Our field trucks drive at night with no electrical supply at the tail.
We need a kerosene signal lantern that shows a steady red light to the rear, 20,000 a year.

1. Mount. Each truck has an upright flat steel prong, 19 x 8 mm, with its top 60 mm free, behind the lantern. The lantern must hang on it, keep its aim and stand shocks of 3 g on unmade roads. A spanner may be used for fitting.
2. Glass. It must take the red signal glass that our depots stock: 76 mm across, 18 mm deep over its dome, with a rim 7 mm thick. A driver must be able to replace a broken one at the roadside without tools.
3. Running time. At least 9 hours at full flame on one filling.
4. Weather. It must stay lit in driving rain and in a 50 km/h wind from any side. The olive finish must last five years outdoors on salted roads.
5. Use. The driver refuels, lights and cleans it without tools and without taking it off its prong. Nothing that he twists may need more than 2 N m, and nothing may shake loose. He must be able to set the flame from outside with bare fingers while it burns.
6. Size. At most 240 mm high, 130 mm wide and 175 mm from front to back, everything included.
7. Mass. At most 1 kg empty.
8. Cost. Aim for 15 dollars each in material, bought parts and labour, tooling apart.
9. Maker. A sheet-metal pressing shop with a few bar lathes. It has no foundry and no moulding machines.

The designer's answer:

**What the lantern has to carry and burn**

I start with the flame. A flat 16 mm wick burns up to about 12 ml an hour, an estimate to confirm on samples, so nine hours need 108 ml. At 0.8 g/ml and 43 kJ/g that is 115 W of heat. A 22 mm wick would burn about 16.5 ml an hour, need 149 ml and put over a third more heat into the lamp. I stay with 16 mm.

I aim for an empty mass below 0.9 kg. With 120 ml of fuel the lantern then weighs 0.97 kg. A 3 g shock on top of its own weight makes 0.97 x 9.81 x 4 = 38 N at the prong.

**A fount that comes off without dragging the wick knob**

A fixed tank with a side filler would be simple, but fuel would be poured beside a hot lamp, and a new wick would have to be threaded through the lens opening. I hang the fount below the shell and let it come off with its burner.

A bayonet suits this, but the wick shaft has to leave through the shell to a knob outside. If the whole fount turned 40 degrees, the shaft would need a slot 51 x 0.70 = 36 mm long in the shell, open to wind and rain. So the tank and burner stand still, and only a bowl around them turns. The shaft then needs just a 3.4 mm notch, which it enters from below.

The bowl carries a brass ring with four lugs. They pass four gaps in a flange inside the shell and turn on to seats 6 mm wide. A bowed stainless washer between bowl and tank presses the tank up on the flange and the lugs down on their seats with 14 N. Full tank and burner weigh about 0.25 kg, so the worst shock asks for 10 N and they stay seated. A spring catch behind one lug holds its neighbour against a stop. I estimate 0.65 to 1.5 N m for release, depending on friction.

A tank as wide as the shell would hold 120 ml in 15 mm of depth, but it would close the ring through which lugs and air pass. I make it 62.2 mm inside. Up to the filler collar it is 41.2 mm deep: 125 ml, less about 3 ml for the raised floor and corners.

**Room for a 76 mm glass on a round body**

With 1 mm of room round the glass, the throat that carries the door is 79.2 mm across and its soldered flange 84 mm. On a 90 mm shell the flange's edge would lie 69 degrees to the lens plane, nearly along the draw. On 102 mm it is 55 degrees, which can be pressed and soldered.

The glass could sit in a fixed throat, with the wick lit while the fount is off. The driver would then lift a bare flame into the lamp in the wind, and couldn't wipe the back of the glass without taking it out. I hinge the lens in a door. A slotted spring fork on the throat takes a stud on the door, and a knurled nut clamps it. Four turns free the fork, and the stud's head keeps the nut from getting lost. The glass lies on silicone sponge under a split wire ring, which comes out by hand.

**Air in, gusts out**

The flame needs about 140 g of air an hour. I allow three times that, 98 cm3/s. Eight slots of 19 x 2.4 mm round the bowl give 360 mm2, so air enters at 0.27 m/s. Slots all round let a cross wind leave on the far side. Above the flange an air plate makes a calm chamber, which feeds the burner cone and, through 36 holes of 2 mm, the flame room.

Exhaust goes up a flue, round a baffle and out under the rain cap. Eighteen holes in the chimney let gusts in outside the flue, to even out the pressure across the flame. Only a wind test can prove this.

**Hanging it on the prong**

A socket welded straight to the 0.5 mm shell would load a thin wall at its middle. I put a 2 mm saddle, 76 mm high, between them. The weight acts near the lamp's axis, 57 mm from the prong's middle: 38 N makes 2.2 N m, and across rivet rows 58 mm apart that is 38 N, or 19 N on each of two rivets. The socket's roof rests on the prong's end, and a hexagon screw with a lock nut presses the prong against the saddle.

**Raising the wick**

Three toothed wheels on the shaft press the wick against the far wall of its tube. They drive at about 4 mm radius, so a turn feeds 25 mm, and 3 N of drag needs only 0.012 N m. The knob stands 80 mm from the lamp's axis, away from the heat. It may still reach 45 to 75 C, and at the upper end steel could burn bare fingers. So I buy a phenolic knob, 15 mm across and 6 mm thick. The shaft's square end is glued 4 mm deep into a blind hole with heat-proof epoxy, and no steel comes through to the fingers.

**Materials and processes that fit 15 dollars**

At 20,000 a year dies pay, so shell, bowl, chimney and tank are drawn without seams, and any holes are pierced afterwards. The cost aim rules out stainless throughout. Most sheet is mild steel, 0.5 or 0.6 mm, tinned so that the laps are protected, with olive silicone enamel outside. Stainless goes only where it earns its price: flue and baffle, which I expect at 230 and 300 C, the hinge leaves and the tank spring. Rain cap, door frame and burner base are held by rolled rims, which need no fasteners.

The burner is brass, brazed where it gets hot. With no foundry, its threaded foot and the tank's collar are turned from hollow bar. Stud, wick shaft and tapped bosses are cold headed. One boss serves both the door and the mount, with one No. 10-24 thread. The fork, the hinge leaves and the flat springs are blanked and bent.

Glass, sponge, O-ring, wick, wick knob, rivets, clamp screw and lock nut are bought, and so are the headed pieces and the wire ring.

**Order of assembly**

Stop and catch are riveted to the flange, which goes into the shell from the chimney end and seats on its lip; the air plate follows. The saddle is riveted while the shell is still open, because the reflector then covers the way to those rivets. Chimney and throat are soldered on, and the door is pinned and glazed. The burner is built on its foot. Spring and tank go into the bowl, the lug ring is soldered over the tank's brim, and the burner is screwed in. Last, the fount goes up and the bowl is twisted until the catch clicks.

**Check against the brief**

1. Mount: the socket is 19.6 x 9.5 mm inside and takes the prong. Aim and shocks of 3 g: to be tested on a shaker.
2. Glass: met in size at 76 mm; changing it by hand, against the push of the sponge, is to be tested. It passes the door frame with only 0.3 mm all round, so glass above 76.6 mm must be refused.
3. Running time: 120 ml at 12 ml an hour gives 10 hours; consumption to be tested.
4. Wind, rain and five years of finish: to be tested.
5. Use: no tools are needed. Whether anything shakes loose is to be tested on the same shaker. The 2 N m limit is to be tested; my highest estimate is 1.5 N m. The knob may reach 45 to 75 C. Phenolic passes its heat to the skin more slowly than steel, but bare fingers are still to be tested, and may fail at the upper end. Against that, a stainless shaft, which conducts less heat than this mild steel one, must be worked out too. Safe fuel temperature: missed. The tank may reach 60 to 90 C, which the same burn must settle before release, and kerosene can flash from 38 C, 22 to 52 K lower. A heat break under the burner and more air round the tank have to be worked out, to keep the fuel below its flash point; the model has neither yet.
6. Size: met, 217 mm high, 116 mm wide, 158 mm deep.
7. Mass: met, 0.88 kg.
8. Cost: not costed; material, bought parts and labour have still to be added up. Tinned mild steel, rolled joints and the shared boss serve it.
9. Maker: no piece made in the shop is cast or moulded. The headed pieces and the wire ring need a header and a wire bender besides presses and lathes. The brief names neither, so these pieces must be bought in.

Some weak spots stay open. The wick passage is open, so a full lamp leaks when inverted. Filled above 120 ml, or warmed by 50 K unlit, it can weep. The wick has no end stop and can be wound right out. The cone seats only with its slot along the wick. A hard knock can chip the knob, and bend the wick shaft or the open door. Set down on its fount, the lamp tips at about 15 degrees, or 9 with the door open. The design still needs a vent for the air trapped round the collar, against weeping, an end stop for the wick and a stand for the lamp off its prong. I have yet to ask the buyer about the rest.

design.py (build123d, millimetres) builds the pieces and their assembly, and ends with product, the parts list, where each made piece names the folder of its shop programs. Its other words: bodies: what moves as one, the first standing still; joins: how the copies of a body hold; joints: a tree, each at 0 in the pose drawn; after: joints that move first; holds_by: the pair that keeps a setting, or hand, or load; stops: copies that meet at the end of a range; couples: gears, screws, belts and cables; order: each copy with the way it comes from, and how far; show: about six seconds of the product at work; stands: false if it is held, hung or bolted down; mounted: what a wall, door or bench holds; set: formed after fitting; comes_out: pulls right out; bends: pressed aside as the other moves; yearly: how many are made in a year; spec: the ratings, loads, sizes and flows of such a product. Part 1 of 2:

FILE: design.py
"""Kerosene tail lamp for a truck. It is drawn upside down; in service it is clamped on a prong, fount below."""
from math import cos, radians, sin, sqrt, tan

from build123d import *


# A profile lists the corners (u, v, radius) of one face of a sheet; the metal lies to its left.
SHEET = 0.5
INNER, OUTER = 1, 1.5  # radii of a drawn corner
LAP = 0.05  # solder gap
RIVET_D, RIVET_PLAY = 2, 0.2
RIVET_HOLE_R = (RIVET_D + RIVET_PLAY) / 2
SPRING_T = 0.8  # strip of the fork
GASKET_T, GASKET_SQUEEZE = 4, 1.3  # sponge, drawn free

# Shell and chimney
SHELL_R, LENS_Z = 51, 117.5
SHELL_TOP, SHELL_H, SHELL_LIP_R = 164.8, 92.8, 47  # the turned-in lip seats the bayonet flange
SHELL = [(SHELL_LIP_R, 0), (SHELL_R, 0, 2.9), (SHELL_R, SHELL_H)]
CHIMNEY_R, CHIMNEY_Z, STEP_R, BAND_R = 32.5, 16, 49.5, SHELL_R + LAP + SHEET
OPENING_DEPTH, OUTLET_R, EYELET_R = 14, 18, 17.2
EYELET = [(19, SHEET), (EYELET_R, SHEET, 0.7), (EYELET_R, -2 * SHEET, 0.7), (20.5, -2 * SHEET)]
CHIMNEY_END = [(OUTLET_R, 0), (CHIMNEY_R, 0, 3.5)]
BEAD = [(CHIMNEY_R, 15.5, INNER), (CHIMNEY_R + 1.2, 17.5, 2), (CHIMNEY_R, 19.5, INNER)]
HOOD = [(CHIMNEY_R, 31, 3), (41.5, 38, 22), (44.5, 48.5, INNER), (STEP_R, 48.5, OUTER),
        (STEP_R, 53.5, INNER), (BAND_R, 55, OUTER), (BAND_R, 59)]
DRAUGHT_HOLES, DRAUGHT_D, DRAUGHT_Z, DRAUGHT_TURN = 18, 4, 26, 12.5

# Rain cap on its spider
CAP_R, BRIM_Z, CAP_BEND = 44, 5, 1.2
CAP_DISH = [(0, 0), (22, 0, 40), (38, BRIM_Z, 5)]  # flat crown
CAP_ROLL = [(CAP_R, BRIM_Z, CAP_BEND), (CAP_R, BRIM_Z + 3, CAP_BEND), (40, BRIM_Z + 3 * SHEET)]
SPIDER_H = CHIMNEY_Z - BRIM_Z - 2 * SHEET
SPIDER = [(OUTLET_R, 0), (28, 0, OUTER), (36, SPIDER_H, 7), (CAP_R - CAP_BEND, SPIDER_H)]
LEGS, LEG_W, LEG_TURN, WINDOW_IN, WINDOW_OUT = 4, 17, 21, 29, 38.5
FOOT_SLIT = 1.5  # parts the feet, so that the trim die cuts the windows

# Flue, baffle and reflector
FLUE = [(OUTLET_R, 0), (29.5, 0, 2.5), (29.5, 33)]
BAFFLE_H, BAFFLE_LEGS, BAFFLE_LEG_W = 12, 3, 8
BAFFLE_LEG = [(0, BAFFLE_H), (19.5, BAFFLE_H, SHEET), (19.5, 0, 2 * SHEET), (26.5, 0)]
REFLECTOR = [(0, 0), (4, 0, OUTER), (7, 2.5, OUTER), (18.5, 4, 40), (28.5, 11.5, 2), (30.5, 11.5)]
REFLECTOR_GRIP = 1.1

# Closed socket for a flat 3/4 x 5/16 in lamp prong, with a No. 10-24 clamp screw
PRONG_W, PRONG_T, PRONG_PLAY, SOCKET_T, SOCKET_H, ROOF_W = 19.05, 7.95, 0.55, 2, 46, 15
PRONG_ROOM = 1.55  # on the screw's side, so that the prong's square edges clear the socket's bends
SOCKET_W, SOCKET_DEPTH = PRONG_W + PRONG_PLAY, PRONG_T + PRONG_ROOM
ROOF = [(SOCKET_H / 2, SOCKET_DEPTH), (SOCKET_H / 2 + 3, SOCKET_DEPTH, SOCKET_T), (SOCKET_H / 2 + 3, PRONG_PLAY)]
SADDLE_T, SADDLE_H, SADDLE_HOLE, WING_ANGLE, WING_END = 2, 76, 5, 18, 25
SADDLE_RIVET_D, SADDLE_RIVET_PITCH, SADDLE_GRIP = 3, 58, 2.6
SCREW_L, SCREW_AF, SCREW_HEAD, SCREW_TURNS = 15.9, 7.9, 3, 10
LOCK_NUT_AF, LOCK_NUT_H = 9.5, 3.2

# Lens and door; heights run from the door's back, which lies DOOR_OUT from the lamp's axis
LENS_D, DOME_D = 76, 67  # 3 in signal lens
LENS_RIM, LENS_RIM_R, LENS_ROOM, DOME_H, GLASS, PRISMS = 7, 34.5, 1, 18, 3.5, (30, 25, 19, 12)
DOOR_T, DOOR_OUT, DOOR_BEND, LEDGE_R, CUP_RIM_R, THROAT_FLANGE_R = 0.6, 56.5, 1.2, 33, 45, 42
DOOR_R = LENS_D / 2 + LENS_ROOM + DOOR_T
EAR = [(-34.5, 42), (-34.5, 39), (-37.5, 39), (-37, 29), (-32, 21), (-17, 33), (-26.5, 42)]
LIP_R, DISH_R, DISH_ANGLE, DISH_W = LENS_D / 2 + 0.3, 39, 33, 8.2
ROLL_R, ROLL_DEPTH, ROLL_LEG = 1, 1.8, 3
WIRE_D, SPLIT, SPLIT_AT = 2.8, 9, 86
GRIP_AT, GRIP_SPAN, GRIP_DEPTH, GRIP_BEND = 111, 21, 8.5, 4.5
LENS_SEAT = DOOR_T + GASKET_T - GASKET_SQUEEZE
HOOP_R, HOOP_Z = DOOR_R - DOOR_T - WIRE_D / 2, LENS_SEAT + LENS_RIM + WIRE_D / 2
LIP_Z = HOOP_Z + 1.2

# Hinge
STRAP_T, PIN_D, KNUCKLE_R, CURL, DOOR_SWING = 1.2, 2.5, 1.35, 295, 170.2
HINGE_H, KNUCKLE_H, HINGE_PLAY = 22, 10.5, 0.25
BODY_LEAF_L, DOOR_LEAF_L, HINGE_RIVETS = 21, 12, (6, 13.5)
BAND_W, BAND_END, FLAT_HEAD = 8.5, 16.5, (4, 0.4)  # the door leaf's band; its rivets' flat heads clear the lens
BAND_AT = DOOR_LEAF_L - BAND_W / 2
HINGE_X = DOOR_R + STRAP_T + KNUCKLE_R

# Door fastener, No. 10-24 UNC
STUD_D, STUD_PITCH, TAP_DRILL = 4.83, 1.058, 3.8
STUD_OUT, STUD_HEAD_D, STUD_HEAD_H = 62.5, 6, 1.6
NUT_D, NUT_L, NUT_HEAD, NUT_BASE_D, NUT_BASE, NUT_CHAMFER = 15, 9, 3, 13, 1.5, 0.3
NECK_D, NECK_Z, NECK_BLENDS = 9, 4.2, (3, 0.5)
KNURL_TEETH, KNURL_ANGLE, KNURL_DEPTH = 36, 30, 0.25
STAND_OFF, STUD_Z, STUD_SLOT = 6.5, 0.6, 0.8
RUN_OUT, RUN_OUT_D = 1.2, TAP_DRILL - 0.2  # a neck that the nut's thread passes, up to the stud's head
PILOT_R, PILOT_HOLE_R = 3.2, 3.25
BOSS = [(0, -DOOR_T), (PILOT_R, -DOOR_T), (PILOT_R, 0), (4.5, 0), (5, 0.5), (5, STAND_OFF), (0, STAND_OFF)]  # with a pilot
RECESS_D, RECESS_DEPTH, NUT_TURNS = 6.5, 4.2, 4
NUT_Z = STAND_OFF + SPRING_T
STUD_L = NUT_Z + NUT_L - RECESS_DEPTH + NUT_TURNS * STUD_PITCH - STUD_Z
SHANK_D, THREAD_L = STUD_D - 0.65 * STUD_PITCH, STUD_L - RUN_OUT
FORK_H, FORK_SLOT, FORK_TIP_R = 22, 6.5, 3
# The fork's ears are thin and shallow, so that it springs and the slack nut clears it
FORK = [(-28, 0), (-12, 0, 5 * SPRING_T), (-8, STAND_OFF, 4 * SPRING_T), (7.5, STAND_OFF, 5 * SPRING_T), (11.2, STAND_OFF + 1.2)]
FORK_SET = 3  # degrees that the free fork stands out, so that it presses on the nut and locks it
FORK_FOOT_H, FORK_FOOT_L, FORK_RIVETS = 12, 12, (-18, -24)
THROAT_RIVETS = [(0, DOOR_OUT - x) for x in HINGE_RIVETS] + [(180, STUD_OUT + x) for x in FORK_RIVETS]

# Wick raiser; sizes along the shaft run from the lamp's axis
SHAFT_D, SHAFT_Z, SHAFT_ANGLE, SHAFT_OFFSET, NOTCH_W = 3, 159, 129.5, 5, 3.4
KNOB_D, KNOB_ROOT_D, KNOB_T, KNOB_AT, SCALLOPS = 15, 13.5, 6, 80, 20
KNOB_CORNER, SQUARE_L = 0.6, 4  # the square end is glued in a blind hole, so that no hot steel meets the fingers
SQUARE, SQUARE_PLAY, NOTCH_Z = 2, 0.1, SHAFT_Z - 0.6
MOUTH = [(45.8, 4.5), (49.8, NOTCH_W / 2), (SHELL_R, NOTCH_W / 2)]  # the notch flares in the shell's lip
WHEEL_D, WHEEL_ROOT_D, WHEEL_T, TEETH, WHEEL_PITCH = 11.2, 6.8, 0.8, 12, 5
WHEELS = (-WHEEL_PITCH, 0, WHEEL_PITCH)
# Wheels and spacers slip over the thinner tail and are pressed on a straight knurl, up to a shoulder
WHEEL_BORE, TAIL_D, KNURL_AT, SHOULDER_L = SHAFT_D - 0.08, 2.8, -6.5, 1.5
SPACER_D, SPACER_WALL, SPACER_L, SHOULDER_AT = 4.5, 0.6, WHEEL_PITCH - WHEEL_T, WHEEL_PITCH + WHEEL_T / 2
# The journal lies between a step and a peened head, which locate the shaft endwise
JOURNAL_D, JOURNAL_L, JOURNAL_AT, JOURNAL_PEEN, BEARING_PLAY = 2, 1.9, -13.4, (3.2, 1.2), 0.2
WICK_W, WICK_T, WICK_L = 16, 2, 78  # 5/8 in flat wick
WICK_DOWN, WICK_OUT, FLAME_H = 6, 46, 20

# Fount: the bowl turns round a captive tank, which holds 120 ml up to its collar and stands still with its burner
HEIGHT, BOWL_R, BOWL_HOLE_R, BOWL_STEP, SKIRT_R = 217, 32.5, 16.5, 46, SHELL_R + 0.25 + SHEET
BOWL = [(BOWL_HOLE_R, 0), (BOWL_R, 0, 3), (BOWL_R, 29.5, 3), (41, 35.5, 22), (44.5, BOWL_STEP, 2), (STEP_R, BOWL_STEP, OUTER),
        (STEP_R, 51.5, INNER), (SKIRT_R, 52.5, OUTER), (SKIRT_R, 55.5)]
SLOTS, SLOT_L, SLOT_H, SLOT_CORNER, SLOT_Z = 8, 19, 2.4, 0.8, 49.5
DRAIN_D, DRAIN_AT, DRAIN_LEAN = 2.5, (0, -34.5, 31), 35  # lets rain and spilt oil out of the bowl
TANK_R, FILLER_R, WELL, BRIM_DROP = BOWL_R - SHEET - 0.4, 14, 3, 7
TANK = [(0, 2), (18, 2, 3), (22, 0, 3), (TANK_R, 0, 3), (TANK_R, 48.5)]
TOP_R = TANK_R + LAP + SHEET
TANK_TOP = [(FILLER_R + LAP, WELL), (18, WELL, INNER), (20, 0, OUTER), (TOP_R, 0, OUTER),
            (TOP_R, BRIM_DROP, INNER), (38.5, BRIM_DROP)]  # the brim lies under the bayonet ring
# A thumb in one of these dents holds the tank while the burner is screwed in or out with 0.4 N m
THUMBS, THUMB_D, THUMB_DEPTH, THUMB_R = 5, 9, 1.5, 25.7
# A bowed washer presses the tank on the bayonet flange and the lugs on their seats with 14 N
BOW_R, BOW_D, BOW_BORE = 31.3, 59, 49  # it is oval, to fit the bowl's corner all round
BOW_H, BOW_BEND, BOW_ANGLE, BOW_SET = 2.2, 200, 5, 24  # free, it is bent BOW_SET degrees further
BOW_APEX = BOW_BEND - BOW_BEND / cos(radians(BOW_ANGLE))
BOW_END = BOW_APEX + BOW_R * tan(radians(BOW_ANGLE))
BOW = [(-BOW_R, BOW_END), (0, BOW_APEX, BOW_BEND), (BOW_R, BOW_END)]

# Fount lock; angles run from the wick shaft
LUGS, LUG_R, LUG_IN, LUG_SPAN, LUG_AT, TWIST = 4, 42, 32.6, 24, 140.5, 40
GAP_R, GAP_SPAN, GAP_PLAY = 43, 32, 2
GAP_AT = LUG_AT - TWIST - LUG_SPAN / 2 - GAP_PLAY
RAMP, RAMP_R, RAMP_AT = (3.5, 7, 1.2), 39, GAP_AT + GAP_SPAN - GAP_PLAY  # a conical dent sinks the far edge of each gap
FLANGE_T, FLANGE_BORE_R, FLANGE_R, FLANGE_H, TRACK_R, WAY_W = 0.8, 26, SHELL_R - SHEET - LAP, 11, 36, 6
FLANGE = [(FLANGE_BORE_R, 0), (FLANGE_R, 0, 3 * FLANGE_T), (FLANGE_R, FLANGE_H)]
TOP_Z = SHELL_TOP - SHEET
SEAT_Z, RING_Z = TOP_Z - FLANGE_T, HEIGHT - BOWL_STEP - SHEET
RING_T, RING_R = 1, STEP_R - OUTER
LUG_H = RING_Z - SEAT_Z + RING_T
LUG = [(-LUG_R, 0), (-LUG_IN, 0, 2 * RING_T), (-LUG_IN, LUG_H, 2 * RING_T), (-LUG_R, LUG_H)]
SHELL_NOTCH, FLANGE_NOTCH = SHELL_TOP - NOTCH_Z, TOP_Z - SHAFT_Z
STOP_T, STOP_SPAN = 2.5, 360 / LUGS - TWIST - LUG_SPAN
STOP_AT = LUG_AT + (LUG_SPAN + STOP_SPAN) / 2
CATCH_R, CATCH_W, CATCH_T, CATCH_RIVET_D, CATCH_RIVETS = 41, 9, 0.6, 2.5, (-5.5, 5.5)
# The catch reaches over a gap to the next lug, whose edge is at u = 0: a lead-in of 23 degrees, a holding flank of 42
CATCH = [(-45, STOP_T), (-23, STOP_T, 10), (-6.5, 2, 4 * CATCH_T), (-1.35, -0.2, 5 * CATCH_T), (3, 3.7)]
CATCH_TIP, CATCH_SET = 3, 6.5  # degrees: the tip past the lug's edge; the free arm further down, for 9 N

# Air plate: it roofs a calm chamber, which feeds the cone and, through small holes, the flame room
PLATE_T, PLATE_BORE_R, PLATE_H, PLATE_HOLES, PLATE_HOLE_D, PLATE_HOLES_R = 0.4, 14.3, 15, 36, 2, 46.5
AIR_PLATE = [(PLATE_BORE_R, PLATE_H), (19, PLATE_H, 2), (28, 0, 3), (FLANGE_R, 0, 3 * PLATE_T), (FLANGE_R, 3)]

# Burner, screwed into the tank's collar by 7/8-20 UNEF, the No. 1 burner size; heights run from its seat
COLLAR_D, COLLAR_PITCH, COLLAR_L, COLLAR_R, COLLAR_RIM, EDGE = 22.23, 1.27, 6.5, 16.5, 1.2, 0.3
SEAL_BORE, SEAL_CORD, GLAND = 23, 1.5, 1.25
BURNER_Z, GLAND_R = TOP_Z + WELL - COLLAR_RIM, SEAL_BORE / 2 + SEAL_CORD
SHAFT_H = BURNER_Z - SHAFT_Z
BASE_R, BASE_H, VENT_D, VENT_OUT, FLOOR_R, FLOOR_Z = 15, 13, 1, 8, 13, 1.3
FOOT_H, FOOT_RIM, FOOT_BORE, NECK_L = SHAFT_H - (SHAFT_D + BEARING_PLAY) / 2, 1.5, 18.5, 5.8
RELIEF_R, RELIEF_W, CRIMP_R, CRIMP_W = 10.25, 1, 14.3, 1.5
FOOT_NECK = [(RELIEF_R, -NECK_L), (COLLAR_D / 2, 0.8 - NECK_L), (COLLAR_D / 2, 0), (COLLAR_R - EDGE, 0), (COLLAR_R, EDGE)]
FOOT_SPIGOT = [(COLLAR_R, FOOT_RIM), (BASE_R, FOOT_RIM), (BASE_R, FOOT_H - EDGE), (BASE_R - EDGE, FOOT_H)]
BASE = [(0, BASE_H), (14, BASE_H, OUTER), (BASE_R, 9.5, 5)]
BASE_CRIMP = [(BASE_R, FOOT_RIM + CRIMP_W, SHEET), (14.4, 1.7)]
# The cone pulls off for cleaning: its slit skirt springs on the base, and two of the slits key it on the wick shaft
CONE_R, CONE_H = BASE_R + SHEET - 0.15, 39.6
CONE = [(0, CONE_H), (11.5, CONE_H, 3), (13, 24, 2), (CONE_R, 22, 2), (CONE_R, 0)]
FLAME_SLOT, SLIT_W, SLIT_H = (20, 6), 3.5, 18
# The cross slits don't take the shaft, so that the cone seats only with its slot along the wick
CROSS_SLITS, CROSS_SLIT_W, CROSS_SLIT_PITCH = 3, 2, 6.5
TUBE_W, TUBE_T = WICK_W + 0.6 + 2 * SHEET, WICK_T + 0.1 + 2 * SHEET
TUBE_SEAT = TUBE_W + 2 * LAP, TUBE_T + 2 * LAP, 2 * SHEET + LAP
TUBE_L, TUBE_Z, TUBE_SLANT, WHEEL_SLOT = 47, 176, 6, (9, 2)

# Solid rivets by diameter and grip
RIVETS = {"Strap rivet": (RIVET_D, STRAP_T + DOOR_T), "Fork rivet": (RIVET_D, SPRING_T + DOOR_T),
          "Catch rivet": (CATCH_RIVET_D, FLANGE_T + STOP_T + CATCH_T), "Reflector rivet": (RIVET_D, REFLECTOR_GRIP),
          "Saddle rivet": (SADDLE_RIVET_D, SADDLE_GRIP), "Hinge pin": (PIN_D, HINGE_H)}


def polar(r, angle):
    return r * cos(radians(angle)), r * sin(radians(angle))


def dish(along, lift=0):
    """A point by the cone on which door cup and door frame meet, measured from the frame's lip."""
    c, s = polar(1, DISH_ANGLE)
    return DISH_R + along * c - lift * s, LIP_Z + along * s + lift * c


def wing(x, r=SHELL_R + SADDLE_T):
    """A point of a wing that lies tangent on a round wall."""
    return x, r / cos(radians(WING_ANGLE)) - r - abs(x) * tan(radians(WING_ANGLE))


def cradle(r, end, t):
    """The profile of a strap that sits on a round wall with its middle and two wings."""
    corner = r * tan(radians(WING_ANGLE / 2))
    return [wing(-end, r), (-corner, 0, t), (corner, 0, t), wing(end, r)]


CUP_CORNER = (DOOR_R - dish(0, -DOOR_T)[0]) / cos(radians(DISH_ANGLE))
LIP_CORNER = SHEET * tan(radians(DISH_ANGLE / 2))
DOOR_CUP = [(LEDGE_R, 0), (DOOR_R, 0, DOOR_BEND + DOOR_T), (*dish(CUP_CORNER, -DOOR_T), DOOR_BEND),
            dish(DISH_W, -DOOR_T)]
DOOR_FRAME = [dish(DISH_W - ROLL_LEG, -DOOR_T - SHEET), (*dish(DISH_W, -ROLL_DEPTH), ROLL_R),
              (*dish(DISH_W, SHEET), ROLL_R), (*dish(LIP_CORNER, SHEET), INNER), (LIP_R, LIP_Z + SHEET)]
SADDLE, BAND = cradle(SHELL_R, WING_END, SADDLE_T), cradle(DOOR_R, BAND_END, STRAP_T)
SOCKET = [wing(-WING_END), (*wing(-SOCKET_W / 2), 2 * SOCKET_T), (-SOCKET_W / 2, SOCKET_DEPTH, SOCKET_T),
          (SOCKET_W / 2, SOCKET_DEPTH, SOCKET_T), (*wing(SOCKET_W / 2), 2 * SOCKET_T), wing(WING_END)]


def section(profile, t=SHEET):
    """The cut through a sheet that follows a profile."""
    with BuildSketch() as cut:
        with BuildLine():
            FilletPolyline([c[:2] for c in profile], radius=[c[2] for c in profile[1:-1]])
            offset(amount=t, side=Side.LEFT)
        make_face()
    return cut.sketch


def pressing(profile, t=SHEET):
    """A round drawn shell, before piercing."""
    with BuildPart() as shell:
        with BuildSketch(Plane.XZ):
            add(section(profile, t))
        revolve(axis=Axis.Z)
    return shell.part


def turned(outline):
    with BuildPart() as body:
        with BuildSketch(Plane.XZ):
            Polygon(outline, align=None)
        revolve(axis=Axis.Z)
    return body.part


def sector(inner, outer, start, span):
    with BuildSketch() as shape:
        with BuildLine():
            near, far = CenterArc((0, 0), inner, start, span), CenterArc((0, 0), outer, start, span)
            Line(near @ 0, far @ 0)
            Line(near @ 1, far @ 1)
        make_face()
    return shape.sketch


def star(points, tip_d, root_d, corner):
    with BuildSketch() as shape:
        Polygon([polar((tip_d, root_d)[k % 2] / 2, k * 180 / points) for k in range(2 * points)], align=None)
        fillet(shape.vertices(), corner)
    return shape.sketch


def button(d, h):
    """A domed head that stands on z = 0."""
    with BuildPart() as head:
        with BuildSketch(Plane.XZ):
            with BuildLine():
                Polyline((0, h), (0, 0), (d / 2, 0))
                TangentArc((0, h), (d / 2, 0), tangent=(1, 0))
            make_face()
        revolve(axis=Axis.Z)
    return head.part


def facing(angle, z):
    """A plane through the z axis that looks outward at an angle, its y upward."""
    return Plane((0, 0, z), x_dir=polar(1, angle + 90), z_dir=polar(1, angle))


def around(count, z, start=0):
    return [facing(start + k * 360 / count, z) for k in range(count)]


def saddle_rivets(back, z):
    return [facing(back + a * WING_ANGLE, z + b * SADDLE_RIVET_PITCH / 2) for a in (-1, 1) for b in (-1, 1)]


def band_rivets():
    return [facing(side * WING_ANGLE, BAND_AT) for side in (-1, 1)]


def notch(angle, depth, width, side=1):
    """A round-ended way for the wick shaft, from z = 0."""
    with BuildPart() as way:
        with BuildSketch(facing(angle, 0)):
            with Locations((side * SHAFT_OFFSET, 0)):
                SlotCenterToCenter(2 * depth, width, rotation=90)
        extrude(amount=SKIRT_R)
    return way.part


def notch_mouth():
    with BuildSketch(Plane.XY.rotated((0, 0, SHAFT_ANGLE))) as mouth:
        with Locations((0, SHAFT_OFFSET)):
            Polygon(*[(x, -y) for x, y in MOUTH], *reversed(MOUTH), align=None)
    return mouth.sketch

def make_shell():
    # The fount end is at z = 0; the shell is drawn without a seam, and its floor is pierced out to a lip
    with BuildPart() as shell:
        add(pressing(SHELL))
        with Locations(Plane.YZ * Pos(2 * SHELL_R - OPENING_DEPTH, SHELL_TOP - LENS_Z)):
            Hole(SHELL_R)
        with BuildSketch(facing(-90, SHELL_TOP - LENS_Z)):
            Circle(RIVET_HOLE_R)
        with BuildSketch(*saddle_rivets(-90, SHELL_TOP - LENS_Z)):
            Circle((SADDLE_RIVET_D + RIVET_PLAY) / 2)
        extrude(amount=SKIRT_R, mode=Mode.SUBTRACT)
        add(notch(SHAFT_ANGLE, SHELL_NOTCH, NOTCH_W), mode=Mode.SUBTRACT)
        extrude(notch_mouth(), amount=SHELL_NOTCH, both=True, mode=Mode.SUBTRACT)
    return shell.part


def make_chimney(profiles=(EYELET, CHIMNEY_END + BEAD + HOOD)):
    with BuildPart() as chimney:
        add([pressing(profile) for profile in profiles])
        with BuildSketch(*around(DRAUGHT_HOLES, DRAUGHT_Z, DRAUGHT_TURN)):
            Circle(DRAUGHT_D / 2)
        extrude(amount=STEP_R, mode=Mode.SUBTRACT)
    return chimney.part

def spider_windows():
    with BuildSketch() as windows:
        Circle(WINDOW_OUT)
        Circle(WINDOW_IN, mode=Mode.SUBTRACT)
        with PolarLocations(WINDOW_OUT, LEGS, LEG_TURN):
            Rectangle(WINDOW_OUT, LEG_W, mode=Mode.SUBTRACT)
        fillet(windows.vertices(), INNER)
        with PolarLocations(CAP_R, LEGS, LEG_TURN + 180 / LEGS):
            Rectangle(LEG_W, FOOT_SLIT)
    return windows.sketch


def make_cap_spider():
    with BuildPart() as spider:
        add(pressing(SPIDER))
        extrude(spider_windows(), amount=CHIMNEY_Z, mode=Mode.SUBTRACT)
    return spider.part


def make_rain_cap():
    return pressing(CAP_DISH + CAP_ROLL)


def make_flue():
    return pressing(FLUE)


def make_baffle():
    with BuildPart() as baffle:
        with BuildSketch(Plane.XY.offset(BAFFLE_H)):
            Circle(OUTLET_R)
        extrude(amount=SHEET)
        with BuildSketch(*around(BAFFLE_LEGS, 0, -90)):
            add(section(BAFFLE_LEG))
        extrude(amount=BAFFLE_LEG_W / 2, both=True)
    return baffle.part


def make_reflector():
    with BuildPart() as reflector:
        add(pressing(REFLECTOR))
        Hole(RIVET_HOLE_R)
    return reflector.part


def make_saddle():
    # Spreads the mount's load to the shell's stiff ends, and holds the prong clear of the fount
    with BuildPart() as saddle:
        extrude(section(SADDLE, SADDLE_T), amount=SADDLE_H / 2, both=True)
        with BuildSketch(*[Pos(0, -SHELL_R) * plane.location for plane in saddle_rivets(90, 0)]):
            Circle((SADDLE_RIVET_D + RIVET_PLAY) / 2)
        extrude(amount=SHELL_R + 2 * SADDLE_T, mode=Mode.SUBTRACT)
        with Locations(Plane.XZ):
            Hole(SADDLE_HOLE / 2)  # clears the reflector's rivet
    return saddle.part


def make_socket():
    with BuildPart() as socket:
        extrude(section(SOCKET, SOCKET_T), amount=SOCKET_H / 2, both=True)
        with BuildSketch(Plane.ZY.rotated((0, 180, 0))):
            add(section(ROOF, SOCKET_T))  # the lamp hangs by it on the prong's end
        extrude(amount=ROOF_W / 2, both=True)
        with Locations(Plane.XZ):
            Hole(PILOT_HOLE_R)
    return socket.part


def throat_form(skin):
    """The room inside the throat (skin 0) or that and its wall: a boss on a piece of the shell."""
    with BuildPart() as form:
        Cylinder(SHELL_R + LAP + skin, 3 * SHELL_R, rotation=(90, 0, 0))
        with BuildSketch():
            Circle(DOOR_R - DOOR_T + skin)
        extrude(amount=DOOR_OUT - DOOR_T + skin)
        fillet(form.edges().filter_by(GeomType.BSPLINE), DOOR_BEND + DOOR_T - skin)
        fillet(form.edges().sort_by(Axis.Z)[-1], DOOR_BEND + skin)
    return form.part


def throat_outline():
    with BuildSketch() as outline:
        Circle(THROAT_FLANGE_R)
        Polygon(EAR, align=None)  # locates the throat by the shaft's notch and doubles the shell there
    return outline.sketch


def make_throat():
    with BuildPart() as throat:
        add(throat_form(DOOR_T))
        add(throat_form(0), mode=Mode.SUBTRACT)
        extrude(throat_outline(), amount=2 * DOOR_OUT, mode=Mode.INTERSECT)
        Hole(LEDGE_R)
        with BuildSketch(*[facing(angle, out) for angle, out in THROAT_RIVETS]):
            Circle(RIVET_HOLE_R)
        extrude(amount=THROAT_FLANGE_R, mode=Mode.SUBTRACT)
    return throat.part


def make_door_cup():
    with BuildPart() as cup:
        add(pressing(DOOR_CUP, DOOR_T))
        Cylinder(CUP_RIM_R, DOOR_OUT, mode=Mode.INTERSECT)
        with BuildSketch(*band_rivets()):
            Circle(RIVET_HOLE_R)
        with BuildSketch(facing(180, STUD_OUT - DOOR_OUT)):
            Circle(PILOT_HOLE_R)
        extrude(amount=CUP_RIM_R, mode=Mode.SUBTRACT)
    return cup.part


def make_door_frame():
    return pressing(DOOR_FRAME)


def make_lens():
    rise = DOME_H - GLASS
    sphere = (DOME_D**2 / 4 + rise**2) / (2 * rise)
    treads = [0] + [rise - sphere + sqrt(sphere**2 - r**2) for r in PRISMS]
    with BuildPart() as lens:
        with BuildSketch(Plane.XZ):
            with BuildLine():
                dome = TangentArc((0, DOME_H), (DOME_D / 2, GLASS), tangent=(1, 0))
                Polyline(dome @ 1, (LENS_RIM_R, LENS_RIM), (LENS_D / 2, LENS_RIM), (LENS_D / 2, 0),
                         *[(r, z) for k, r in enumerate(PRISMS) for z in treads[k:k + 2]], (0, treads[-1]), dome @ 0)
            make_face()
        revolve(axis=Axis.Z)
    return lens.part


def flat_ring(d, bore, t):
    with BuildPart() as ring:
        with BuildSketch():
            Circle(d / 2)
            Circle(bore / 2, mode=Mode.SUBTRACT)
        extrude(amount=t)
    return ring.part


def make_lens_gasket():
    return flat_ring(LENS_D, 2 * LEDGE_R, GASKET_T)


def lens_ring_path():
    start, before, after = SPLIT_AT + SPLIT / 2, GRIP_AT - GRIP_SPAN / 2, GRIP_AT + GRIP_SPAN / 2
    tip = polar(HOOP_R - GRIP_DEPTH, GRIP_AT)
    with BuildLine() as path:
        tail = CenterArc((0, 0), HOOP_R, start, before - start)
        hoop = CenterArc((0, 0), HOOP_R, after, start + 360 - SPLIT - after)
        Polyline(tail @ 1, tip, hoop @ 0)
        fillet(path.vertices().sort_by_distance(tip)[:3], GRIP_BEND)
    return path.wire()


def make_lens_ring():
    path = lens_ring_path()
    with BuildPart() as ring:
        with BuildSketch(Plane(path @ 0, z_dir=path % 0)):
            Circle(WIRE_D / 2)
        sweep(path=path)
    return ring.part


def hinge_leaf(length, height):
    with BuildPart() as leaf:
        with BuildSketch():
            add(sector(KNUCKLE_R, KNUCKLE_R + STRAP_T, -90, CURL))
            with Locations((0, -KNUCKLE_R)):
                Rectangle(length, STRAP_T, align=Align.MAX)
        extrude(amount=height / 2, both=True)
    return leaf.part


def make_door_leaf():
    cup = Pos(0, -HINGE_X) * Rot(0, -90, 0) * Rot(0, 0, 90)
    with BuildPart() as leaf:
        add(hinge_leaf(DOOR_LEAF_L, KNUCKLE_H))
        with BuildSketch(Plane.ZY * Pos(0, -KNUCKLE_R - STRAP_T, BAND_AT)):
            add(section(BAND, STRAP_T))
        extrude(amount=BAND_W / 2, both=True)
        with BuildSketch(*[cup * plane.location for plane in band_rivets()]):
            Circle(RIVET_HOLE_R)
        extrude(amount=HINGE_X, mode=Mode.SUBTRACT)
    return leaf.part


def make_body_leaf():
    with BuildPart() as leaf:
        add(hinge_leaf(BODY_LEAF_L, HINGE_H))
        with BuildSketch(Plane.XZ):
            Rectangle(2 * (KNUCKLE_R + STRAP_T + 2 * HINGE_PLAY), KNUCKLE_H + 2 * HINGE_PLAY)
            with Locations([(-x, 0) for x in HINGE_RIVETS]):
                Circle(RIVET_HOLE_R)
        extrude(amount=HINGE_H, both=True, mode=Mode.SUBTRACT)
    return leaf.part


def make_fork():
    with BuildPart() as fork:
        extrude(section(FORK, SPRING_T), amount=FORK_H / 2, both=True)
        with BuildSketch(Plane.XZ):
            SlotCenterPoint((FORK_H, 0), (0, 0), FORK_SLOT)
            with Locations([(x, 0) for x in FORK_RIVETS]):
                Circle(RIVET_HOLE_R)
            with Locations([(FORK[0][0], side * FORK_H / 2) for side in (-1, 1)]):
                RectangleRounded(2 * FORK_FOOT_L, FORK_H - FORK_FOOT_H, FORK_TIP_R)
        extrude(amount=FORK_H, both=True, mode=Mode.SUBTRACT)
        across = fork.edges().filter_by(lambda e: abs(e.length - SPRING_T) < 1e-3)
        fillet(across.group_by(Axis.X)[-1], FORK_TIP_R)
    return fork.part


def make_tapped_boss():
    with BuildPart() as boss:
        add(turned(BOSS))
        Hole(STUD_D / 2)
    return boss.part


def make_stud():
    with BuildPart() as stud:
        with BuildSketch(Plane.XZ):
            Rectangle(RUN_OUT_D / 2, STUD_L, align=Align.MIN)
            Rectangle(STUD_D / 2, THREAD_L, align=Align.MIN)
        revolve(axis=Axis.Z)
        with Locations((0, 0, STUD_L)):
            add(button(STUD_HEAD_D, STUD_HEAD_H))  # keeps the nut captive
        with Locations((0, 0, STUD_L + STUD_HEAD_H)):
            Box(STUD_HEAD_D, STUD_SLOT, 2 * STUD_SLOT, mode=Mode.SUBTRACT)
    return stud.part


def nut_contour():
    base, head, c = NUT_BASE_D / 2, NUT_D / 2, NUT_CHAMFER
    under = NUT_L - NUT_HEAD
    with BuildLine() as contour:
        Polyline((base - c, 0), (base, c), (base, NUT_BASE))
        FilletPolyline((base, NUT_BASE), (NECK_D / 2, NECK_Z), (NECK_D / 2, under), (head - c, under), radius=NECK_BLENDS)
        Polyline((head - c, under), (head, under + c), (head, NUT_L - c), (head - c, NUT_L))
    return contour.wire()


def make_nut():
    contour = nut_contour()
    with BuildPart() as nut:
        with BuildSketch(Plane.XZ):
            with BuildLine():
                add(contour)
                Polyline(contour @ 0, (0, 0), (0, NUT_L), contour @ 1)
            make_face()
        revolve(axis=Axis.Z)
        with Locations((0, 0, NUT_L)):
            CounterBoreHole(STUD_D / 2, RECESS_D / 2, RECESS_DEPTH)
        for lean in (-KNURL_ANGLE, KNURL_ANGLE):
            with Locations((0, 0, NUT_L - NUT_HEAD / 2)), PolarLocations(NUT_D / 2, KNURL_TEETH):
                Box(KNURL_DEPTH * sqrt(2), KNURL_DEPTH * sqrt(2), 2 * NUT_HEAD, (lean, 0, 45), mode=Mode.SUBTRACT)
    return nut.part


def flange_opening():
    """Gaps and tracks for the lugs; the tank bears on the four tongues between them."""
    with BuildSketch() as opening:
        Circle(FLANGE_BORE_R)
        with PolarLocations(0, LUGS, GAP_AT):
            add(sector(FILLER_R, GAP_R, 0, GAP_SPAN))
            add(sector(FILLER_R, TRACK_R, 0, TWIST + LUG_SPAN + 2 * GAP_PLAY))
        fillet(opening.vertices(), SHEET)
    return opening.sketch


def ramps(z):
    with BuildPart() as dents:
        with Locations((0, 0, z)), PolarLocations(RAMP_R, LUGS, RAMP_AT):
            Cone(*RAMP, align=(Align.CENTER, Align.CENTER, Align.MAX))
    return dents.part


def make_bayonet_flange():
    with BuildPart() as flange:
        add([pressing(FLANGE, FLANGE_T), ramps(0)])
        add(ramps(FLANGE_T), mode=Mode.SUBTRACT)
        extrude(flange_opening(), amount=FLANGE_H, both=True, mode=Mode.SUBTRACT)
        add(notch(0, FLANGE_NOTCH, WAY_W), mode=Mode.SUBTRACT)
        with Locations([polar(CATCH_R, STOP_AT + a) for a in CATCH_RIVETS]):
            Hole((CATCH_RIVET_D + RIVET_PLAY) / 2)
    return flange.part


def riveted_arc(start, span):
    """The plan of stop and catch, which share two rivets."""
    with BuildSketch() as plan:
        add(sector(CATCH_R - CATCH_W / 2, CATCH_R + CATCH_W / 2, start, span))
        fillet(plan.vertices(), STOP_T / 2)
        with Locations([polar(CATCH_R, start + STOP_SPAN / 2 + a) for a in CATCH_RIVETS]):
            Circle((CATCH_RIVET_D + RIVET_PLAY) / 2, mode=Mode.SUBTRACT)
    return plan.sketch


def make_stop():
    with BuildPart() as stop:
        extrude(riveted_arc(-STOP_SPAN / 2, STOP_SPAN), amount=STOP_T)
    return stop.part


def catch_plan(tip):
    return riveted_arc(-90 - TWIST - STOP_SPAN, STOP_SPAN + TWIST + tip)


def make_catch_spring():
    with BuildPart() as catch:
        with BuildSketch(Plane.XZ):
            add(section(CATCH, CATCH_T))
        extrude(amount=FLANGE_R)
        extrude(catch_plan(CATCH_TIP), amount=FLANGE_H, mode=Mode.INTERSECT)
    return catch.part


def make_air_plate():
    with BuildPart() as plate:
        add(pressing(AIR_PLATE, PLATE_T))
        with PolarLocations(PLATE_HOLES_R, PLATE_HOLES):
            Hole(PLATE_HOLE_D / 2)
    return plate.part


def make_fount_bowl():
    with BuildPart() as bowl:
        add(pressing(BOWL))
        with BuildSketch(*around(SLOTS, SLOT_Z, 180 / SLOTS)):
            RectangleRounded(SLOT_L, SLOT_H, SLOT_CORNER)
        extrude(amount=SKIRT_R, mode=Mode.SUBTRACT)
        with Locations(DRAIN_AT):
            Cylinder(DRAIN_D / 2, DRAIN_D, rotation=(-DRAIN_LEAN, 0, 0), mode=Mode.SUBTRACT)
    return bowl.part


def make_tank():
    return pressing(TANK)


def thumb_dents(skin):
    """The hollows (skin 0), or the bulges under them."""
    with BuildPart() as dents:
        with Locations((0, 0, skin)), PolarLocations(THUMB_R, THUMBS):
            add(button(THUMB_D + skin, THUMB_DEPTH))
    return dents.part


def make_tank_top():
    with BuildPart() as top:
        add([pressing(TANK_TOP), thumb_dents(SHEET)])
        add(thumb_dents(0), mode=Mode.SUBTRACT)
    return top.part


def bow_plan():
    with BuildSketch() as plan:
        SlotOverall(2 * BOW_R, BOW_D)
        Circle(BOW_BORE / 2, mode=Mode.SUBTRACT)
    return plan.sketch


def make_tank_spring():
    with BuildPart() as spring:
        with BuildSketch(Plane.XZ):
            add(section(BOW))
        extrude(amount=BOWL_R, both=True)
        extrude(bow_plan(), amount=2 * BOW_H, mode=Mode.INTERSECT)
    return spring.part


def lug_plan():
    with BuildSketch() as plan:
        add(sector(FLANGE_BORE_R, LUG_R, -LUG_SPAN / 2, LUG_SPAN))
        fillet(plan.vertices(), RING_T)
    return plan.sketch


def make_bayonet_ring():
    with BuildPart() as lug:
        with BuildSketch(facing(90, 0)):
            add(section(LUG, RING_T))
        extrude(amount=LUG_R, both=True)
        extrude(lug_plan(), amount=LUG_H, mode=Mode.INTERSECT)
    with BuildPart() as ring:
        add(flat_ring(2 * RING_R, 2 * TRACK_R, RING_T))
        with PolarLocations(0, LUGS):
            add(lug.part)
    return ring.part


def make_collar():
    with BuildPart() as collar:
        Cylinder(COLLAR_R, COLLAR_RIM, align=(Align.CENTER, Align.CENTER, Align.MAX))
        chamfer(collar.edges().sort_by(Axis.Z)[-1], EDGE)
        Cylinder(FILLER_R, COLLAR_L, align=(Align.CENTER, Align.CENTER, Align.MAX))
        CounterBoreHole(COLLAR_D / 2, GLAND_R, GLAND)
    return collar.part


def make_burner_seal():
    with BuildPart() as seal:
        Torus((SEAL_BORE + SEAL_CORD) / 2, SEAL_CORD / 2)
    return seal.part

def make_burner_foot():
    with BuildPart() as foot:
        add(turned([(0, -NECK_L), *FOOT_NECK, *FOOT_SPIGOT, (0, FOOT_H)]))
        for r, z, width in ((RELIEF_R, -RELIEF_W, RELIEF_W), (CRIMP_R, FOOT_RIM, CRIMP_W)):
            with Locations((0, 0, z)):
                add(flat_ring(2 * COLLAR_R, 2 * r, width), mode=Mode.SUBTRACT)
        with Locations((0, 0, FOOT_H)):
            CounterBoreHole(FOOT_BORE / 2, FLOOR_R, FOOT_H - FLOOR_Z)
    return foot.part


def tube_and_vent(vent_y):
    with BuildSketch() as holes:
        RectangleRounded(*TUBE_SEAT)
        with Locations((0, vent_y)):
            Circle(VENT_D / 2)
    return holes.sketch

def make_burner_base(rim=BASE_CRIMP):
    # Its two notches come down over the wick shaft, and the foot closes them to bearings
    with BuildPart() as base:
        add(pressing(BASE + rim))
        extrude(tube_and_vent(-VENT_OUT), amount=2 * BASE_H, mode=Mode.SUBTRACT)
        add(notch(0, SHAFT_H, SHAFT_D + BEARING_PLAY), mode=Mode.SUBTRACT)
        add(notch(180, SHAFT_H, JOURNAL_D + BEARING_PLAY, -1), mode=Mode.SUBTRACT)
    return base.part


def make_burner_floor():
    # Keeps splashes from the shaft's bearings
    with BuildPart() as floor:
        with BuildSketch():
            Circle(FLOOR_R - LAP)
            add(tube_and_vent(VENT_OUT), mode=Mode.SUBTRACT)
        extrude(amount=SHEET)
    return floor.part


def make_burner_cone():
    with BuildPart() as cone:
        add(pressing(CONE))
        with BuildSketch():
            SlotOverall(*FLAME_SLOT)
        extrude(amount=2 * CONE_H, mode=Mode.SUBTRACT)
        with PolarLocations(0, 2):
            add([notch(0, SLIT_H, SLIT_W, side) for side in (-1, 1)], mode=Mode.SUBTRACT)  # above the base they let the air in
        with BuildSketch(Plane.XZ):
            with GridLocations(CROSS_SLIT_PITCH, 0, CROSS_SLITS, 1):
                SlotCenterToCenter(2 * SLIT_H, CROSS_SLIT_W, rotation=90)
        extrude(amount=COLLAR_R, both=True, mode=Mode.SUBTRACT)
    return cone.part


def make_wick_tube():
    with BuildPart() as tube:
        with BuildSketch():
            RectangleRounded(TUBE_W, TUBE_T, 2 * SHEET)
            RectangleRounded(TUBE_W - 2 * SHEET, TUBE_T - 2 * SHEET, SHEET, mode=Mode.SUBTRACT)
            Rectangle(2 * LAP, TUBE_T, align=(Align.CENTER, Align.MAX), mode=Mode.SUBTRACT)  # seam
        extrude(amount=TUBE_L)
        with BuildSketch(facing(90, TUBE_Z - SHAFT_Z)):
            with Locations([(x, 0) for x in WHEELS]):
                SlotOverall(*WHEEL_SLOT, rotation=90)
        extrude(amount=TUBE_T, mode=Mode.SUBTRACT)
        split(bisect_by=Plane((0, 0, TUBE_SLANT / 2), z_dir=(-TUBE_SLANT, 0, TUBE_W)))  # eases threading the wick
    return tube.part


def make_wick():
    # The wick is cut 150 long and its limp tail lies on the tank's floor; only the straight part is drawn
    with BuildPart() as wick:
        with BuildSketch():
            RectangleRounded(WICK_W, WICK_T, SHEET)
        extrude(amount=WICK_L)
    return wick.part


def shaft_outline(journal_length):
    tail, r, shoulder, end = TAIL_D / 2, SHAFT_D / 2, SPACER_D / 2, SHOULDER_AT + SHOULDER_L
    return [(0, JOURNAL_AT - journal_length), (JOURNAL_D / 2, JOURNAL_AT - journal_length), (JOURNAL_D / 2, JOURNAL_AT),
            (tail, JOURNAL_AT), (tail, KNURL_AT - EDGE), (r, KNURL_AT),
            (r, SHOULDER_AT), (shoulder, SHOULDER_AT), (shoulder, end), (r, end), (r, KNOB_AT)]


def shaft_blank(journal_length, square_length):
    with BuildPart() as shaft:
        add(turned([*shaft_outline(journal_length), (0, KNOB_AT)]))
        with BuildSketch(Plane.XY.offset(KNOB_AT)):
            Rectangle(SQUARE, SQUARE)
        extrude(amount=square_length)
    return shaft.part


def make_wick_shaft():
    with BuildPart() as shaft:
        add(shaft_blank(JOURNAL_L, SQUARE_L))
        with Locations(inverted(JOURNAL_AT - JOURNAL_L)):
            add(button(*JOURNAL_PEEN))
    return shaft.part


def make_wick_knob():
    with BuildPart() as knob:
        extrude(star(SCALLOPS, KNOB_D, KNOB_ROOT_D, KNOB_CORNER), amount=KNOB_T)
        with BuildSketch():
            Rectangle(SQUARE + SQUARE_PLAY, SQUARE + SQUARE_PLAY)
        extrude(amount=SQUARE_L + SQUARE_PLAY, mode=Mode.SUBTRACT)
    return knob.part


def make_wick_wheel():
    with BuildPart() as wheel:
        extrude(star(TEETH, WHEEL_D, WHEEL_ROOT_D, WHEEL_T / 2), amount=WHEEL_T)
        Hole(WHEEL_BORE / 2)
    return wheel.part


def make_wheel_spacer():
    return flat_ring(SPACER_D, SPACER_D - 2 * SPACER_WALL, SPACER_L)


def make_rivet(d, grip):
    with BuildPart() as rivet:
        Cylinder(d / 2, grip, align=(Align.CENTER, Align.CENTER, Align.MAX))
        with Locations(Pos(), Pos(0, 0, -grip) * Rot(180, 0, 0)):
            add(button(1.75 * d, 0.6 * d))
    return rivet.part


def make_band_rivet():
    head_d, head_h = FLAT_HEAD
    with BuildPart() as rivet:
        add(button(1.75 * RIVET_D, 0.6 * RIVET_D))
        Cylinder(RIVET_D / 2, STRAP_T + DOOR_T + LAP, align=(Align.CENTER, Align.CENTER, Align.MAX))
        with BuildSketch(rivet.faces().sort_by(Axis.Z)[0]):
            Circle(head_d / 2)
        extrude(amount=head_h)
    return rivet.part


def make_clamp_screw():
    with BuildPart() as screw:
        with BuildSketch():
            RegularPolygon(SCREW_AF / 2, 6, major_radius=False)
        extrude(amount=SCREW_HEAD)
        Cylinder(STUD_D / 2, SCREW_L, align=(Align.CENTER, Align.CENTER, Align.MAX))
    return screw.part


def make_lock_nut():
    with BuildPart() as nut:
        with BuildSketch():
            RegularPolygon(LOCK_NUT_AF / 2, 6, major_radius=False)
        extrude(amount=LOCK_NUT_H)
        Hole(STUD_D / 2)
    return nut.part


def inverted(z, turn=0):
    """The place on the lamp's axis of a piece that is drawn as it stands in service."""
    return Pos(0, 0, z) * Rot(180, 0, 0) * Rot(0, 0, turn)


if __name__ == "__main__":
    front = Pos(0, 0, LENS_Z) * Rot(90, 0, 0)
    door = front * Pos(0, 0, DOOR_OUT)
    hinge = Pos(HINGE_X, -DOOR_OUT, LENS_Z)
    latch = Pos(-DOOR_R, -STUD_OUT, LENS_Z)
    back = Pos(0, SHELL_R + SADDLE_T, LENS_Z)
    lock = inverted(SEAT_Z, SHAFT_ANGLE)
    burner = inverted(BURNER_Z, SHAFT_ANGLE)
    left, right, rear = Rot(0, -90, 0), Rot(0, 90, 0), Rot(-90, 0, 0)
    raiser = inverted(SHAFT_Z, SHAFT_ANGLE) * Pos(0, SHAFT_OFFSET) * right
    wheel, spacer, boss, band_rivet = make_wick_wheel(), make_wheel_spacer(), make_tapped_boss(), make_band_rivet()
    strap_rivet, fork_rivet, catch_rivet, reflector_rivet, saddle_rivet, hinge_pin = (make_rivet(*v) for v in RIVETS.values())
    assembly = Compound(children=[
        inverted(SHELL_TOP) * make_shell(),  # Shell-1
        Pos(0, 0, CHIMNEY_Z) * make_chimney(),  # Chimney-1
        inverted(CHIMNEY_Z) * make_cap_spider(),  # Cap spider-1
        Pos() * make_rain_cap(),  # Rain cap-1
        Pos(0, 0, CHIMNEY_Z + SHEET) * make_flue(),  # Flue-1
        Pos(0, 0, CHIMNEY_Z + 2 * SHEET) * make_baffle(),  # Baffle-1
        front * Pos(0, 0, REFLECTOR_GRIP - SHEET - SHELL_R) * make_reflector(),  # Reflector-1
        facing(90, LENS_Z).offset(SHELL_R).location * reflector_rivet,  # Reflector rivet-1
        back * make_socket(),  # Socket-1
        back * Pos(0, -SADDLE_T) * make_saddle(),  # Saddle-1
        *[at.offset(SHELL_R + SADDLE_T).location * saddle_rivet for at in saddle_rivets(90, LENS_Z)],  # Saddle rivet
        back * Pos(0, SOCKET_DEPTH + SOCKET_T) * rear * boss,  # Tapped boss-1
        back * Pos(0, PRONG_T + SCREW_L) * rear * make_clamp_screw(),  # Clamp screw-1
        back * Pos(0, SOCKET_DEPTH + SOCKET_T + STAND_OFF) * rear * make_lock_nut(),  # Lock nut-1
        front * make_throat(),  # Throat-1
        hinge * Rot(0, 0, -90) * make_body_leaf(),  # Body leaf-1
        latch * inverted(0, 90) * make_fork(),  # Fork-1
        *[hinge * Pos(-KNUCKLE_R, y) * right * strap_rivet for y in HINGE_RIVETS],  # Strap rivet
        *[latch * Pos(-SPRING_T, -x) * left * fork_rivet for x in FORK_RIVETS],  # Fork rivet
        hinge * Pos(0, 0, HINGE_H / 2) * hinge_pin,  # Hinge pin-1
        hinge * inverted(0, -90) * make_door_leaf(),  # Door leaf-1
        door * make_door_cup(),  # Door cup-1
        *[door * at.offset(DOOR_R + STRAP_T).location * band_rivet for at in band_rivets()],  # Band rivet
        door * make_door_frame(),  # Door frame-1
        door * Pos(0, 0, DOOR_T) * make_lens_gasket(),  # Lens gasket-1
        door * Pos(0, 0, LENS_SEAT) * make_lens(),  # Lens-1
        door * Pos(0, 0, HOOP_Z) * make_lens_ring(),  # Lens ring-1
        latch * left * boss,  # Tapped boss-2
        latch * left * Pos(0, 0, STUD_Z) * make_stud(),  # Stud-1
        latch * left * Pos(0, 0, NUT_Z) * make_nut(),  # Nut-1
        lock * Pos(0, 0, -FLANGE_T) * make_bayonet_flange(),  # Bayonet flange-1
        lock * Rot(0, 0, STOP_AT) * make_stop(),  # Stop-1
        lock * Rot(0, 0, STOP_AT + STOP_SPAN / 2 + TWIST + 90) * make_catch_spring(),  # Catch spring-1
        *[lock * Pos(*polar(CATCH_R, STOP_AT + a), STOP_T + CATCH_T) * catch_rivet for a in CATCH_RIVETS],  # Catch rivet
        inverted(TOP_Z - FLANGE_H + LAP) * make_air_plate(),  # Air plate-1
        inverted(HEIGHT) * make_fount_bowl(),  # Fount bowl-1
        inverted(RING_Z, SHAFT_ANGLE + LUG_AT) * make_bayonet_ring(),  # Bayonet ring-1
        inverted(HEIGHT - SHEET, 90) * make_tank_spring(),  # Tank spring-1
        inverted(HEIGHT - SHEET - BOW_H) * make_tank(),  # Tank-1
        Pos(0, 0, TOP_Z) * make_tank_top(),  # Tank top-1
        burner * make_collar(),  # Collar-1
        burner * Pos(0, 0, -GLAND / 2) * make_burner_seal(),  # Burner seal-1
        burner * make_burner_foot(),  # Burner foot-1
        burner * make_burner_base(),  # Burner base-1
        burner * Pos(0, 0, FLOOR_Z) * make_burner_floor(),  # Burner floor-1
        burner * Pos(0, 0, FOOT_RIM) * make_burner_cone(),  # Burner cone-1
        inverted(TUBE_Z, SHAFT_ANGLE) * make_wick_tube(),  # Wick tube-1
        inverted(LENS_Z + FLAME_H / 2 + WICK_L, SHAFT_ANGLE) * make_wick(),  # Wick-1
        raiser * make_wick_shaft(),  # Wick shaft-1
        raiser * Pos(0, 0, KNOB_AT) * make_wick_knob(),  # Wick knob-1
        *[raiser * Pos(0, 0, x - WHEEL_T / 2) * wheel for x in WHEELS],  # Wick wheel
        *[raiser * Pos(0, 0, x + WHEEL_T / 2) * spacer for x in WHEELS[:-1]],  # Wheel spacer
    ])

STEEL, BRASS, OLIVE = "steel DC01", "brass C260", "#444434 paint"
UP, DOWN, FRONT, BACK, LEFT, RIGHT = [0, 0, 1], [0, 0, -1], [0, -1, 0], [0, 1, 0], [-1, 0, 0], [1, 0, 0]
SHAFT_WAY, TAIL_WAY = [*polar(1, -SHAFT_ANGLE), 0], [*polar(-1, -SHAFT_ANGLE), 0]
SHAFT_AT = [*polar(SHAFT_OFFSET, -SHAFT_ANGLE - 90), SHAFT_Z]
WICK_FEED = radians(SHAFT_OFFSET - WICK_T / 2)  # mm a degree
KNOB_TURN, NUT_FREE, BURNER_FREE, DRAW = WICK_DOWN / WICK_FEED, 360 * NUT_TURNS, 360 * 5, 50
FOUNT_OFF = {"twist": TWIST, "draw": DRAW}


def made(name, material=STEEL, finish=OLIVE, **more):
    return {name: {"folder": name.lower().replace(" ", "_"), "material": material, "finish": finish, **more}}


def copies(name, count):
    return [f"{name}-{k + 1}" for k in range(count)]


def put(names, way=None, travel=60, **more):
    return {"put": [names] if isinstance(names, str) else names, **({"from": way, "travel": travel} if way else {}), **more}


def thread(male, start, end, d=STUD_D, pitch=STUD_PITCH):
    return [{"male": male, "d": d, "pitch": pitch, "from": [0, 0, start], "to": [0, 0, end]}]


product = {
    "name": "Kerosene vehicle tail lamp",
    "yearly": 20000,
    "pieces": {
        **made("Shell"), **made("Chimney", set=True), **made("Cap spider"), **made("Rain cap", set=True),
        **made("Flue", "stainless steel 430", "black paint"), **made("Baffle", "stainless steel 430", "stainless steel"),
        **made("Reflector", finish="tin"), **made("Air plate", finish="black paint"),
        **made("Saddle"), **made("Socket"), **made("Throat"), **made("Fork", "spring steel"),
        **made("Body leaf", "stainless steel 304"), **made("Door leaf", "stainless steel 304"),
        **made("Door cup"), **made("Door frame", set=True),
        **made("Lens ring", "spring steel", "#77786a paint"),
        **made("Stud", "cold-heading steel C10C", threads=thread(True, 0, THREAD_L)),
        **made("Tapped boss", "cold-heading steel C10C", threads=thread(False, -DOOR_T, STAND_OFF)),
        **made("Nut", "brass C360", threads=thread(False, 0, NUT_L - RECESS_DEPTH)),
        **made("Bayonet flange", finish="black paint"), **made("Stop", finish="tin"),
        **made("Catch spring", "spring steel", "zinc steel", flexible=True),
        **made("Fount bowl"), **made("Tank", finish="black paint", inside="tin"),
        **made("Tank top", finish="black paint", inside="tin"),
        **made("Tank spring", "stainless spring steel 301", "stainless steel", flexible=True),
        **made("Collar", "brass C360", "brass", threads=thread(False, -GLAND, -COLLAR_L, COLLAR_D, COLLAR_PITCH)),
        **made("Burner foot", "brass C360", "brass", threads=thread(True, -RELIEF_W, -NECK_L, COLLAR_D, COLLAR_PITCH)),
        **made("Bayonet ring", BRASS, "brass"), **made("Burner floor", BRASS, "brass"),
        **made("Burner base", BRASS, "brass", set=True), **made("Burner cone", BRASS, "brass", flexible=True),
        **made("Wick tube", BRASS, "brass"), **made("Wick wheel", BRASS, "brass"), **made("Wheel spacer", BRASS, "brass"),
        **made("Wick shaft", "cold-heading steel C10C", "#403f37 paint", set=True),
        "Lens": {"bought": "red pressed signal lens 3 in", "material": "glass", "finish": "#34060b gloss", "grams": 60},
        "Lens gasket": {"bought": f"silicone sponge washer {LENS_D} x {2 * LEDGE_R} x {GASKET_T}", "material": "silicone sponge",
                        "finish": "black rubber", "grams": 1.5},
        "Burner seal": {"bought": f"FKM O-ring {SEAL_BORE} x {SEAL_CORD}, 60 Shore", "material": "rubber FKM",
                        "finish": "black rubber", "grams": 0.3},
        "Wick": {"bought": "flat cotton lamp wick 5/8 in", "material": "cotton fabric", "finish": "#e8e0c8 fabric", "grams": 1},
        "Wick knob": {"bought": f"scalloped phenolic knob {KNOB_D} x {KNOB_T}, blind hole {SQUARE} mm square",
                      "material": "phenolic", "finish": "#26201d gloss", "grams": 1.3},
        **{name: {"bought": f"RIVET {d}x{grip:g}", "finish": "zinc steel" if name == "Catch rivet" else OLIVE}
           for name, (d, grip) in RIVETS.items()},
        "Band rivet": {"bought": "flat head tinners' rivet 6 oz", "material": "steel", "finish": OLIVE, "grams": 0.15, "set": True},
        "Clamp screw": {"bought": "hex head screw No. 10-24 x 5/8 in", "material": "steel", "finish": "zinc steel", "grams": 3,
                        "threads": thread(True, 0, -SCREW_L)},
        "Lock nut": {"bought": "hex nut No. 10-24", "material": "steel", "finish": "zinc steel", "grams": 1.5,
                     "threads": thread(False, 0, LOCK_NUT_H)},
    },
